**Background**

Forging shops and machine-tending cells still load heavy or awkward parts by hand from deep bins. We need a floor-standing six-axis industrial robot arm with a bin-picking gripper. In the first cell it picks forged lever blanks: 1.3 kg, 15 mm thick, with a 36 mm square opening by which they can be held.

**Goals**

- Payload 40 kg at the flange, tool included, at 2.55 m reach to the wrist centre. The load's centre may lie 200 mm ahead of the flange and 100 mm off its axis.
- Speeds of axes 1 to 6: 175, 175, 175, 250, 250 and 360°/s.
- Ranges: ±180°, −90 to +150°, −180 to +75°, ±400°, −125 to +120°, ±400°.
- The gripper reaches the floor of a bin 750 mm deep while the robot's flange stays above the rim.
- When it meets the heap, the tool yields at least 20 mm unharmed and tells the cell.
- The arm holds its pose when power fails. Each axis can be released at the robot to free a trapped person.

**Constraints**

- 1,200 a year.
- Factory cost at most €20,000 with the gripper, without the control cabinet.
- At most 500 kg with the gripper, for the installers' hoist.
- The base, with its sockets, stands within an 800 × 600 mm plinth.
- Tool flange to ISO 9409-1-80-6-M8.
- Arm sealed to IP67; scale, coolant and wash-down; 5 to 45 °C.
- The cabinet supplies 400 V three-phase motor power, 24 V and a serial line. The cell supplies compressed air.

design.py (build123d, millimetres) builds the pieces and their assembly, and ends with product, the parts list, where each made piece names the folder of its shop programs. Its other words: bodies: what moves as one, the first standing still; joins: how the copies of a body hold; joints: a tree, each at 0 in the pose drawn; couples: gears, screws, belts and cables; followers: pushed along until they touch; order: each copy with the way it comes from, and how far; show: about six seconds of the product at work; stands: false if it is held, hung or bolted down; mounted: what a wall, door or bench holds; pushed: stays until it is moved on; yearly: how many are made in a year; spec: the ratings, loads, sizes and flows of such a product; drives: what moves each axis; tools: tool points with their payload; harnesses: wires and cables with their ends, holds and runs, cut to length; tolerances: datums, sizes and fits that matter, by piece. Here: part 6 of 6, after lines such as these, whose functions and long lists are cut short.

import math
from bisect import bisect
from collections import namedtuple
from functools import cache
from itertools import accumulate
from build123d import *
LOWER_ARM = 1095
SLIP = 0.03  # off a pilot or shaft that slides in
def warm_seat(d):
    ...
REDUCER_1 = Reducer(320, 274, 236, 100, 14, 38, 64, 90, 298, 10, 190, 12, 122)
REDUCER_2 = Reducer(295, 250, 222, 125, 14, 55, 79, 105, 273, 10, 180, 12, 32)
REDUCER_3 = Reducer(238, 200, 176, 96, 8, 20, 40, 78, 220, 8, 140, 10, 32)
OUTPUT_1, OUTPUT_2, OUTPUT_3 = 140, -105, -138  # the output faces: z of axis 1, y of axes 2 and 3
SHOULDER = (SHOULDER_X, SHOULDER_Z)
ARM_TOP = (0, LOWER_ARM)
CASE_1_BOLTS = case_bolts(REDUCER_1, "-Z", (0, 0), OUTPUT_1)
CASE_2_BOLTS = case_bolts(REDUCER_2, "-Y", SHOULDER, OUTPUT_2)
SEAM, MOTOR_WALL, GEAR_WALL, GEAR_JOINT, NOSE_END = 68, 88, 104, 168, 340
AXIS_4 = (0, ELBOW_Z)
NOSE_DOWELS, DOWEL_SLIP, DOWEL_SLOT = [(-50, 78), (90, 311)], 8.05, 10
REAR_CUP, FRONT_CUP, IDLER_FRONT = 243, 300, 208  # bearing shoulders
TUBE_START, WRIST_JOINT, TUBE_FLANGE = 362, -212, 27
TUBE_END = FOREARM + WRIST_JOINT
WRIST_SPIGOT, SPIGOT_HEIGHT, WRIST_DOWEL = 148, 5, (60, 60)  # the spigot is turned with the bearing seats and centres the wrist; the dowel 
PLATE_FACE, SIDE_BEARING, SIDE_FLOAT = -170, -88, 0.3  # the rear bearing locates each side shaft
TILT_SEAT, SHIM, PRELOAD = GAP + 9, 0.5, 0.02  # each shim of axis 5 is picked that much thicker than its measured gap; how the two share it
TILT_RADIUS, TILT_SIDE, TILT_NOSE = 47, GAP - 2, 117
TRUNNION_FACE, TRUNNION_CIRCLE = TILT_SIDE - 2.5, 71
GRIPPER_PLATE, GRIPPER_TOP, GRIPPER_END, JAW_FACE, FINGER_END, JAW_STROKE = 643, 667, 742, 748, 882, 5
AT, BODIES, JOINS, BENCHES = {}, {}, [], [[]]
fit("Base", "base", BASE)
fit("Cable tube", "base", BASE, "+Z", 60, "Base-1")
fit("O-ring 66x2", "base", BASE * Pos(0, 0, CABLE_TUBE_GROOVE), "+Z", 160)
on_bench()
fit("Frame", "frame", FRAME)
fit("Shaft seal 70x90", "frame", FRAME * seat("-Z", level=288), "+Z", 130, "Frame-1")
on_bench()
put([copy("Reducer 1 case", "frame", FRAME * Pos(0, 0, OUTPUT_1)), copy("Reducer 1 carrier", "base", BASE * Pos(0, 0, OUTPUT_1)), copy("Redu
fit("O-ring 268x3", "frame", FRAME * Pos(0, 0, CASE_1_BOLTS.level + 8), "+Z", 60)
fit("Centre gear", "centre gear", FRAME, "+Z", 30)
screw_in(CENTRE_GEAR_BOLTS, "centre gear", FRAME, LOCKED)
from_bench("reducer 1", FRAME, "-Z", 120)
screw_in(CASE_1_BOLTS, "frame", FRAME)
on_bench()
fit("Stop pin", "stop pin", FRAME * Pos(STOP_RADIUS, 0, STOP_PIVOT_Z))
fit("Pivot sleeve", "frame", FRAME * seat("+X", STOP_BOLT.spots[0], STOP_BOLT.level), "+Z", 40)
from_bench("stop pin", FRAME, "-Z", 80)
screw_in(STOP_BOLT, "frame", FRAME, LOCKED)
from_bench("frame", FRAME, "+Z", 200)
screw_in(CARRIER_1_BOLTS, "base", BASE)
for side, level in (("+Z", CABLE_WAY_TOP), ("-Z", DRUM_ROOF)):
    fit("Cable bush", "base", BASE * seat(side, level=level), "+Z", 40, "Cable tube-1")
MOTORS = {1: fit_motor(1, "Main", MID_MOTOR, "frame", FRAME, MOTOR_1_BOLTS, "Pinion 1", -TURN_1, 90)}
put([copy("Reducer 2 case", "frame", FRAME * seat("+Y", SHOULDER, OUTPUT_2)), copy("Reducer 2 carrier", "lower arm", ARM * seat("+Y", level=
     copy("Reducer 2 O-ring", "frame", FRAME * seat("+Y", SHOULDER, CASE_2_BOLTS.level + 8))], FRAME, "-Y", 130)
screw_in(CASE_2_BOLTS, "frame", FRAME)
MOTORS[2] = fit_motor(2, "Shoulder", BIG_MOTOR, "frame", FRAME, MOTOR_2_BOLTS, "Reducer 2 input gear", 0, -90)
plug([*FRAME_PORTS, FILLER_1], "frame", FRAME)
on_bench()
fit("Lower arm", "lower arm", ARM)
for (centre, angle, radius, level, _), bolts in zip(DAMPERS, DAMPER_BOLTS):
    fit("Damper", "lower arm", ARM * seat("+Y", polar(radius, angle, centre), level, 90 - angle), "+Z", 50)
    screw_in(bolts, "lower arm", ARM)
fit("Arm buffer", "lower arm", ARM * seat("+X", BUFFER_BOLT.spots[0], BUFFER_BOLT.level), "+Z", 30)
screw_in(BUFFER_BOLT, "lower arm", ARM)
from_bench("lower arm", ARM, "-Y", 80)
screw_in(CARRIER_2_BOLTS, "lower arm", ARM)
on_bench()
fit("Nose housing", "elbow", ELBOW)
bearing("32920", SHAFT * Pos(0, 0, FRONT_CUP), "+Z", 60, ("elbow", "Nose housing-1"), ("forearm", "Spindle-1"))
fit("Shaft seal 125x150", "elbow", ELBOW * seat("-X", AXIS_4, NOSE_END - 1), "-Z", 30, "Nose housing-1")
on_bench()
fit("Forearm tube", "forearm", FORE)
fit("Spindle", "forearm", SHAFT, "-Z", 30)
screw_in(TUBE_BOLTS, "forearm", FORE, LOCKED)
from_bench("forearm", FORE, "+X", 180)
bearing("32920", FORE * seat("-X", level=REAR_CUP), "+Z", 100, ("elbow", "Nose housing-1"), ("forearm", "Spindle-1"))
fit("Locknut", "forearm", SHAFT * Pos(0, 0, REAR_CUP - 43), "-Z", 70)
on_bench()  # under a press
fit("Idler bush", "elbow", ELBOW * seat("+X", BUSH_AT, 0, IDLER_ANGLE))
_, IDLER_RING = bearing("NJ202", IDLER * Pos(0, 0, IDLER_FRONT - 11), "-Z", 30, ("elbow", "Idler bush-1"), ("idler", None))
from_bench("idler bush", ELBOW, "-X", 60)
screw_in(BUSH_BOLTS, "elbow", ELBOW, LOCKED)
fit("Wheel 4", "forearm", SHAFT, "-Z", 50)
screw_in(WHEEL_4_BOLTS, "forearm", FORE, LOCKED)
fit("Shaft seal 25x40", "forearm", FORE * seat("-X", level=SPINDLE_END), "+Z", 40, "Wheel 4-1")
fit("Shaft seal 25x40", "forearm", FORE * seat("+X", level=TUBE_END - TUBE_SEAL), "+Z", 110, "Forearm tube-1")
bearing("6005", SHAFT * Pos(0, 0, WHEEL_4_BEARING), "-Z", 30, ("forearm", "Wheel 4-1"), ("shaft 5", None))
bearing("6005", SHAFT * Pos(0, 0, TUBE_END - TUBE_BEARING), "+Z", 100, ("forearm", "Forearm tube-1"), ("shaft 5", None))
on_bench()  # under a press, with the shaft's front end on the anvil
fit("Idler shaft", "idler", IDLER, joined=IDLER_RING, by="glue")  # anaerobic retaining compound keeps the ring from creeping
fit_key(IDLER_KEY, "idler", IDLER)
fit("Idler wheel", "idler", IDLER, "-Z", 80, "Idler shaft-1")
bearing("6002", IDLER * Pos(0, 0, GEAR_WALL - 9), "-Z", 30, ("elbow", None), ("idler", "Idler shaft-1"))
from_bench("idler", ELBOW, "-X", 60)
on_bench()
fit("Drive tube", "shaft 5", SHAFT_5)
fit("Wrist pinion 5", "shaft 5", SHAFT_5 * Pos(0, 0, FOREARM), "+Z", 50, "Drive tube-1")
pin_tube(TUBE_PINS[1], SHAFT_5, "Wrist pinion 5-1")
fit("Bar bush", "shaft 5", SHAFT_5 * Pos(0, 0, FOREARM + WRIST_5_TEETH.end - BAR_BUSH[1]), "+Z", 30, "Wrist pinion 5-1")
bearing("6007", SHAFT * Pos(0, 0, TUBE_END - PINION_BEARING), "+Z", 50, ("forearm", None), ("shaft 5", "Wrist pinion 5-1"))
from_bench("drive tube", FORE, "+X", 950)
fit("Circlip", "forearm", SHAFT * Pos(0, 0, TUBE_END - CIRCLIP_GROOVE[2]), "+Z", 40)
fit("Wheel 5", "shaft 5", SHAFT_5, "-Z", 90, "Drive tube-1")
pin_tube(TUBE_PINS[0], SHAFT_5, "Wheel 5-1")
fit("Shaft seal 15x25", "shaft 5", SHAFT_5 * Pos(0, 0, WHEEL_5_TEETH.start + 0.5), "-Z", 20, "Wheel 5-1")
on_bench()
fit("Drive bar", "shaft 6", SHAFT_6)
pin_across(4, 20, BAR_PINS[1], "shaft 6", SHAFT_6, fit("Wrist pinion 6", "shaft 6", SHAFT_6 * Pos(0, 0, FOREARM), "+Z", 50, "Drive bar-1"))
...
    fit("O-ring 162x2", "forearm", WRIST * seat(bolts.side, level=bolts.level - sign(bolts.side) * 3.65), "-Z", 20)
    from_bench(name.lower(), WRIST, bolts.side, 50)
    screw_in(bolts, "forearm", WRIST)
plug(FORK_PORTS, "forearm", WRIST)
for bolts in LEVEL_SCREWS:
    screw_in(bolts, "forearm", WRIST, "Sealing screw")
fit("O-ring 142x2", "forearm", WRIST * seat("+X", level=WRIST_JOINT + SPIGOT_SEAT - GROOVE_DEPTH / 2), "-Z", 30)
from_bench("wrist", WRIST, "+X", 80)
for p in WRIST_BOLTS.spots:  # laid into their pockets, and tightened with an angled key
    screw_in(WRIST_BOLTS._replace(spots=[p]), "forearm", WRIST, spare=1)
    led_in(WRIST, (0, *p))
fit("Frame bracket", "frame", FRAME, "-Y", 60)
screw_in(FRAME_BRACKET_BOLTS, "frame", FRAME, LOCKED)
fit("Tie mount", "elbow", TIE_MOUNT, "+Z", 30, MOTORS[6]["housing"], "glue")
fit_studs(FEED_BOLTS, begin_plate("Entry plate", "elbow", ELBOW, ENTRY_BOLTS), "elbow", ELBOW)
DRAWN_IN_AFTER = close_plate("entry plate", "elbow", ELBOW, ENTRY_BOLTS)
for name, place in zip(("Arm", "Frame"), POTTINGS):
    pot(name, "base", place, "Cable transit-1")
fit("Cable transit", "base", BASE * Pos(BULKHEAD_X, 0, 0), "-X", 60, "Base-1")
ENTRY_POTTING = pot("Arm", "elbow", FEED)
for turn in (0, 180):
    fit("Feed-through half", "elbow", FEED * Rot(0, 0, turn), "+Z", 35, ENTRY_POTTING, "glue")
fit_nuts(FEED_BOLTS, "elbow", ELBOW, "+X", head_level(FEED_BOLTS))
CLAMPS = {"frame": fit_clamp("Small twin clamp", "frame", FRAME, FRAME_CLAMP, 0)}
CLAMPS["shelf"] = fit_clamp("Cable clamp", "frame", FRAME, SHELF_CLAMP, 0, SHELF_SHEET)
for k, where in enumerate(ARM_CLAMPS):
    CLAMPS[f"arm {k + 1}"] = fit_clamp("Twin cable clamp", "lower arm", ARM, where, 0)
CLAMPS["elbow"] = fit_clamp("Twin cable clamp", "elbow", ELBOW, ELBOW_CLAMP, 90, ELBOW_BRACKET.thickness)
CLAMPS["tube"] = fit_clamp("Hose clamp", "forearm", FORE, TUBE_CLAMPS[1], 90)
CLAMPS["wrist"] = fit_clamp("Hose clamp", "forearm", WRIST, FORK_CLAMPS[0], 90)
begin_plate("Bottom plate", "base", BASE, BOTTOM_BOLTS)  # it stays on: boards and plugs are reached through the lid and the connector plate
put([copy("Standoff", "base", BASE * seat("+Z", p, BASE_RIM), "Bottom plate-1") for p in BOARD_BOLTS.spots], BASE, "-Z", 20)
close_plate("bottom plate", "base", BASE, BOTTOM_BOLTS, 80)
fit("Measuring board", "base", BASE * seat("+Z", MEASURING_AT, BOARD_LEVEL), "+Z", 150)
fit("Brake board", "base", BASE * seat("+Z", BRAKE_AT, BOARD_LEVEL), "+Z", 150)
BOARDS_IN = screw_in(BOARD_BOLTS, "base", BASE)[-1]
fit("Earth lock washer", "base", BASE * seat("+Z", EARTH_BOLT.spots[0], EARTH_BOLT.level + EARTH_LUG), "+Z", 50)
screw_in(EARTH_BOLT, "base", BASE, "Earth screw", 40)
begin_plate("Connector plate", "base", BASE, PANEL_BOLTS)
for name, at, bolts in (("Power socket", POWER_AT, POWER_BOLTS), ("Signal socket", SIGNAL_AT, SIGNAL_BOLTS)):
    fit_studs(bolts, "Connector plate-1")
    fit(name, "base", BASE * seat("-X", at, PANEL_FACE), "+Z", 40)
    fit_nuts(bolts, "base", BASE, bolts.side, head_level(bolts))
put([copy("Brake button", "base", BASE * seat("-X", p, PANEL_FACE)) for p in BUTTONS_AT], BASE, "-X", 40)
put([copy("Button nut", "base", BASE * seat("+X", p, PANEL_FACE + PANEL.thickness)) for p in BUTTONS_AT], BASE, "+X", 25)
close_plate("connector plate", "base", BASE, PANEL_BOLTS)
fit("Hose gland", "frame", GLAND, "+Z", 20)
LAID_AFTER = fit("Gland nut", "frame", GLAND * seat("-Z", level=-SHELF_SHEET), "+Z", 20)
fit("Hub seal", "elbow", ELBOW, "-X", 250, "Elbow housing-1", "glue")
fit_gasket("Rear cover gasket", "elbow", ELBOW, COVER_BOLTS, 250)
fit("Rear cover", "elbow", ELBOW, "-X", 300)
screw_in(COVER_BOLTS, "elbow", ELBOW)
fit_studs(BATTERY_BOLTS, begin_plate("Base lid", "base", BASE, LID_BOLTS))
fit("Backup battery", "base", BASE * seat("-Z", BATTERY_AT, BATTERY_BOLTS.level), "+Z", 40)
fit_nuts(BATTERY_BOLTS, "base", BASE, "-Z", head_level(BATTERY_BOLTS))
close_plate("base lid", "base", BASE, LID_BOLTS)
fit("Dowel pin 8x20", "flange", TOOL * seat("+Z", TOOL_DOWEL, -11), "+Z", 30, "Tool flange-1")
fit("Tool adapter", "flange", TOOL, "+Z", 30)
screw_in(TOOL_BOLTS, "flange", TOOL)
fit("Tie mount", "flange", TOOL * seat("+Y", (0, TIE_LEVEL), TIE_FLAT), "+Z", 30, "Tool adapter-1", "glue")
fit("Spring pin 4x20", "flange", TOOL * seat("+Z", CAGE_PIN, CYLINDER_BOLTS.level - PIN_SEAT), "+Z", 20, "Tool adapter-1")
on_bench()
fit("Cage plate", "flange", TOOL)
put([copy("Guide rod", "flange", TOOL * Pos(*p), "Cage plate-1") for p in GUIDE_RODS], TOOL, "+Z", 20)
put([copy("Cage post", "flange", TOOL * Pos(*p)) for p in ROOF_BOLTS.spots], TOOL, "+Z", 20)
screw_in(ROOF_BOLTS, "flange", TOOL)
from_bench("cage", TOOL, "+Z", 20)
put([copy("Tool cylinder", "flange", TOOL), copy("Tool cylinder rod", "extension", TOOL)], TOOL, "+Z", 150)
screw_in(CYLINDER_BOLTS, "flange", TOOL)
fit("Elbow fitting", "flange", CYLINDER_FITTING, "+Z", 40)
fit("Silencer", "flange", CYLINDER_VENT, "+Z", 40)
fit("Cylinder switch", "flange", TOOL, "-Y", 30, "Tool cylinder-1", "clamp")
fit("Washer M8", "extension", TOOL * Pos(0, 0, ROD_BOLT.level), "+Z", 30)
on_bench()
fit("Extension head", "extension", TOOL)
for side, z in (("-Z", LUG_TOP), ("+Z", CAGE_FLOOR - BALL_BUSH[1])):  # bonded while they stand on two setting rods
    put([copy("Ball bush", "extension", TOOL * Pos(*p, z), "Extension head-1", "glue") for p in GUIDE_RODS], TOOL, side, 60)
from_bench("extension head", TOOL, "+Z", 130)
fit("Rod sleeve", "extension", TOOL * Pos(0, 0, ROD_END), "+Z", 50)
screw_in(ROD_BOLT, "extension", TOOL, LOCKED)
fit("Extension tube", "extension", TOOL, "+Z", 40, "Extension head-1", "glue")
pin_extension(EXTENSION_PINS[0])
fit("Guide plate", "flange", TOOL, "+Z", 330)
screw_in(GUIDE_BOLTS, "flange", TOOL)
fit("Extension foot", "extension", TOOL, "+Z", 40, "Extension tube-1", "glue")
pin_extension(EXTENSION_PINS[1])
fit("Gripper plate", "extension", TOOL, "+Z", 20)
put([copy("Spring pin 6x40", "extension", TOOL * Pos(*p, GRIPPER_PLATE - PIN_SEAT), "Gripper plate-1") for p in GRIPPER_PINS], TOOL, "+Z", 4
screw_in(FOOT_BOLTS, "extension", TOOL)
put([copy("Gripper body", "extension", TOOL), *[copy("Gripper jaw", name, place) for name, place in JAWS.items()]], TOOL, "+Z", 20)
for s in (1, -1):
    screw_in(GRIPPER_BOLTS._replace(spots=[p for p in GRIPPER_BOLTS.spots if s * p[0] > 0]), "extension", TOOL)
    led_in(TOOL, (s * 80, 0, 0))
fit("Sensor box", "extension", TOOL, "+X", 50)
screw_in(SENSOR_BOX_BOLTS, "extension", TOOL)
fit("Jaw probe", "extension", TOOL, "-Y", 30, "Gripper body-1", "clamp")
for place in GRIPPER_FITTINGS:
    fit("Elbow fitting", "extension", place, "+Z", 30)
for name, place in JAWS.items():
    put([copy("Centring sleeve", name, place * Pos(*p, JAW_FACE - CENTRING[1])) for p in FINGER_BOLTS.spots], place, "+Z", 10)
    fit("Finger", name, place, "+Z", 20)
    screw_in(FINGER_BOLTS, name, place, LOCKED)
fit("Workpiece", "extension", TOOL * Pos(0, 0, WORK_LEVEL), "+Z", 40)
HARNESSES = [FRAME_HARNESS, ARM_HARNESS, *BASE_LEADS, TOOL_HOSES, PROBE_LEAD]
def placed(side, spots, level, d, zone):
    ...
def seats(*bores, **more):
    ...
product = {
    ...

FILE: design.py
    "tolerances": {
        "Base": {"features": seats(("Z", (0, 0), OUTPUT_1 + 2, REDUCER_1.carrier))},
        "Frame": {"features": [*[f for b in (CASE_1_BOLTS, CASE_2_BOLTS) for f in placed(b.side, b.spots, b.level, b.size, 0.2)],
                               *seats(("Z", (0, 0), CASE_1_BOLTS.level + 15, REDUCER_1.body), ("Y", SHOULDER, CASE_2_BOLTS.level + 15, REDUCER_2.body))]},
        "Lower arm": {"datums": [[60, OUTPUT_2, 0], [REDUCER_2.carrier / 2, OUTPUT_2 + 2, 0]],
                      "features": [*seats(("Y", (0, 0), OUTPUT_2 + 2, REDUCER_2.carrier)), *seats(("Y", ARM_TOP, OUTPUT_3 + 2, REDUCER_3.carrier), position=0.2),
                                   {"at": [50, OUTPUT_3, LOWER_ARM], "place": 0.08}]},
        "Elbow housing": {"features": [*placed("+X", NOSE_DOWELS, GEAR_JOINT, 8, 0.05), *seats(("Y", (0, 0), -20, 170), ("Y", (0, 0), -70, REDUCER_3.body))]},
        "Nose housing": {"features": [*placed("-X", NOSE_DOWELS[:1], GEAR_JOINT, DOWEL_SLIP, 0.04), *seats(("X", AXIS_4, REAR_CUP - 10, warm_seat(140)), ("X", AXIS_4, FRONT_CUP + 10, warm_seat(140)))]},
        "Forearm tube": {"features": [*placed("+X", [WRIST_DOWEL], TUBE_END, 8, 0.07), *seats(("X", (0, 0), TUBE_START + 3, 120)),
                                      *seats(("X", (0, 0), TUBE_END + 2, WRIST_SPIGOT - SLIP), size="js7")]},
        "Wrist fork": {"datums": [[WRIST_JOINT, 0, 77], [PLATE_FACE - 9, 0, 70]],
                       "features": [*seats(("X", (0, 0), PLATE_FACE - 9, 140), ("X", (0, 0), WRIST_JOINT + 3, WRIST_SPIGOT), size="H7"),
                                    *seats(*[("Y", (0, 0), s * (TILT_SEAT + 5), warm_seat(100)) for s in (1, -1)], size="H6", position=0.04)]},
        "Tilt housing": {"features": seats(*[("Y", (0, 0), s * (TRUNNION_FACE + TILT_SIDE) / 2, 80) for s in (1, -1)], size="H7", position=0.05)},
        "together": [["Drive trunnion", "Tilt housing"]],
    },
    "harnesses": HARNESSES,
    "order": BENCHES[0],
    "show": [
        {"move": {"axis 1": -50, "axis 2": 24, "axis 3": 2, "axis 4": -6, "axis 5": -25}, "seconds": 1.4},
        {"move": {"give": 12, "left jaw": JAW_STROKE, "right jaw": JAW_STROKE}, "seconds": 0.4},
        {"move": {"left jaw": 0, "right jaw": 0}, "seconds": 0.3},
        {"move": {"axis 1": -20, "axis 2": -14, "axis 3": -6, "axis 4": 70, "axis 5": -50, "axis 6": 60, "give": 0}, "seconds": 1.4},
        {"move": {"axis 1": 60, "axis 2": 18, "axis 3": -8, "axis 4": -6, "axis 5": -9, "axis 6": -80}, "seconds": 1.5},
        {"move": {"axis 1": 0, "axis 2": 0, "axis 3": 0, "axis 4": 0, "axis 5": 0, "axis 6": 0}, "seconds": 1.2},
    ],
    "stands": False,
    "mounted": ["Base-1"],
    "spec": {"grams": 452000, "ip": 67, "volts": 400, "watts": 3000, "celsius": [5, 45], "mates": [["Tool flange-1", "PCD 80"]]},
}
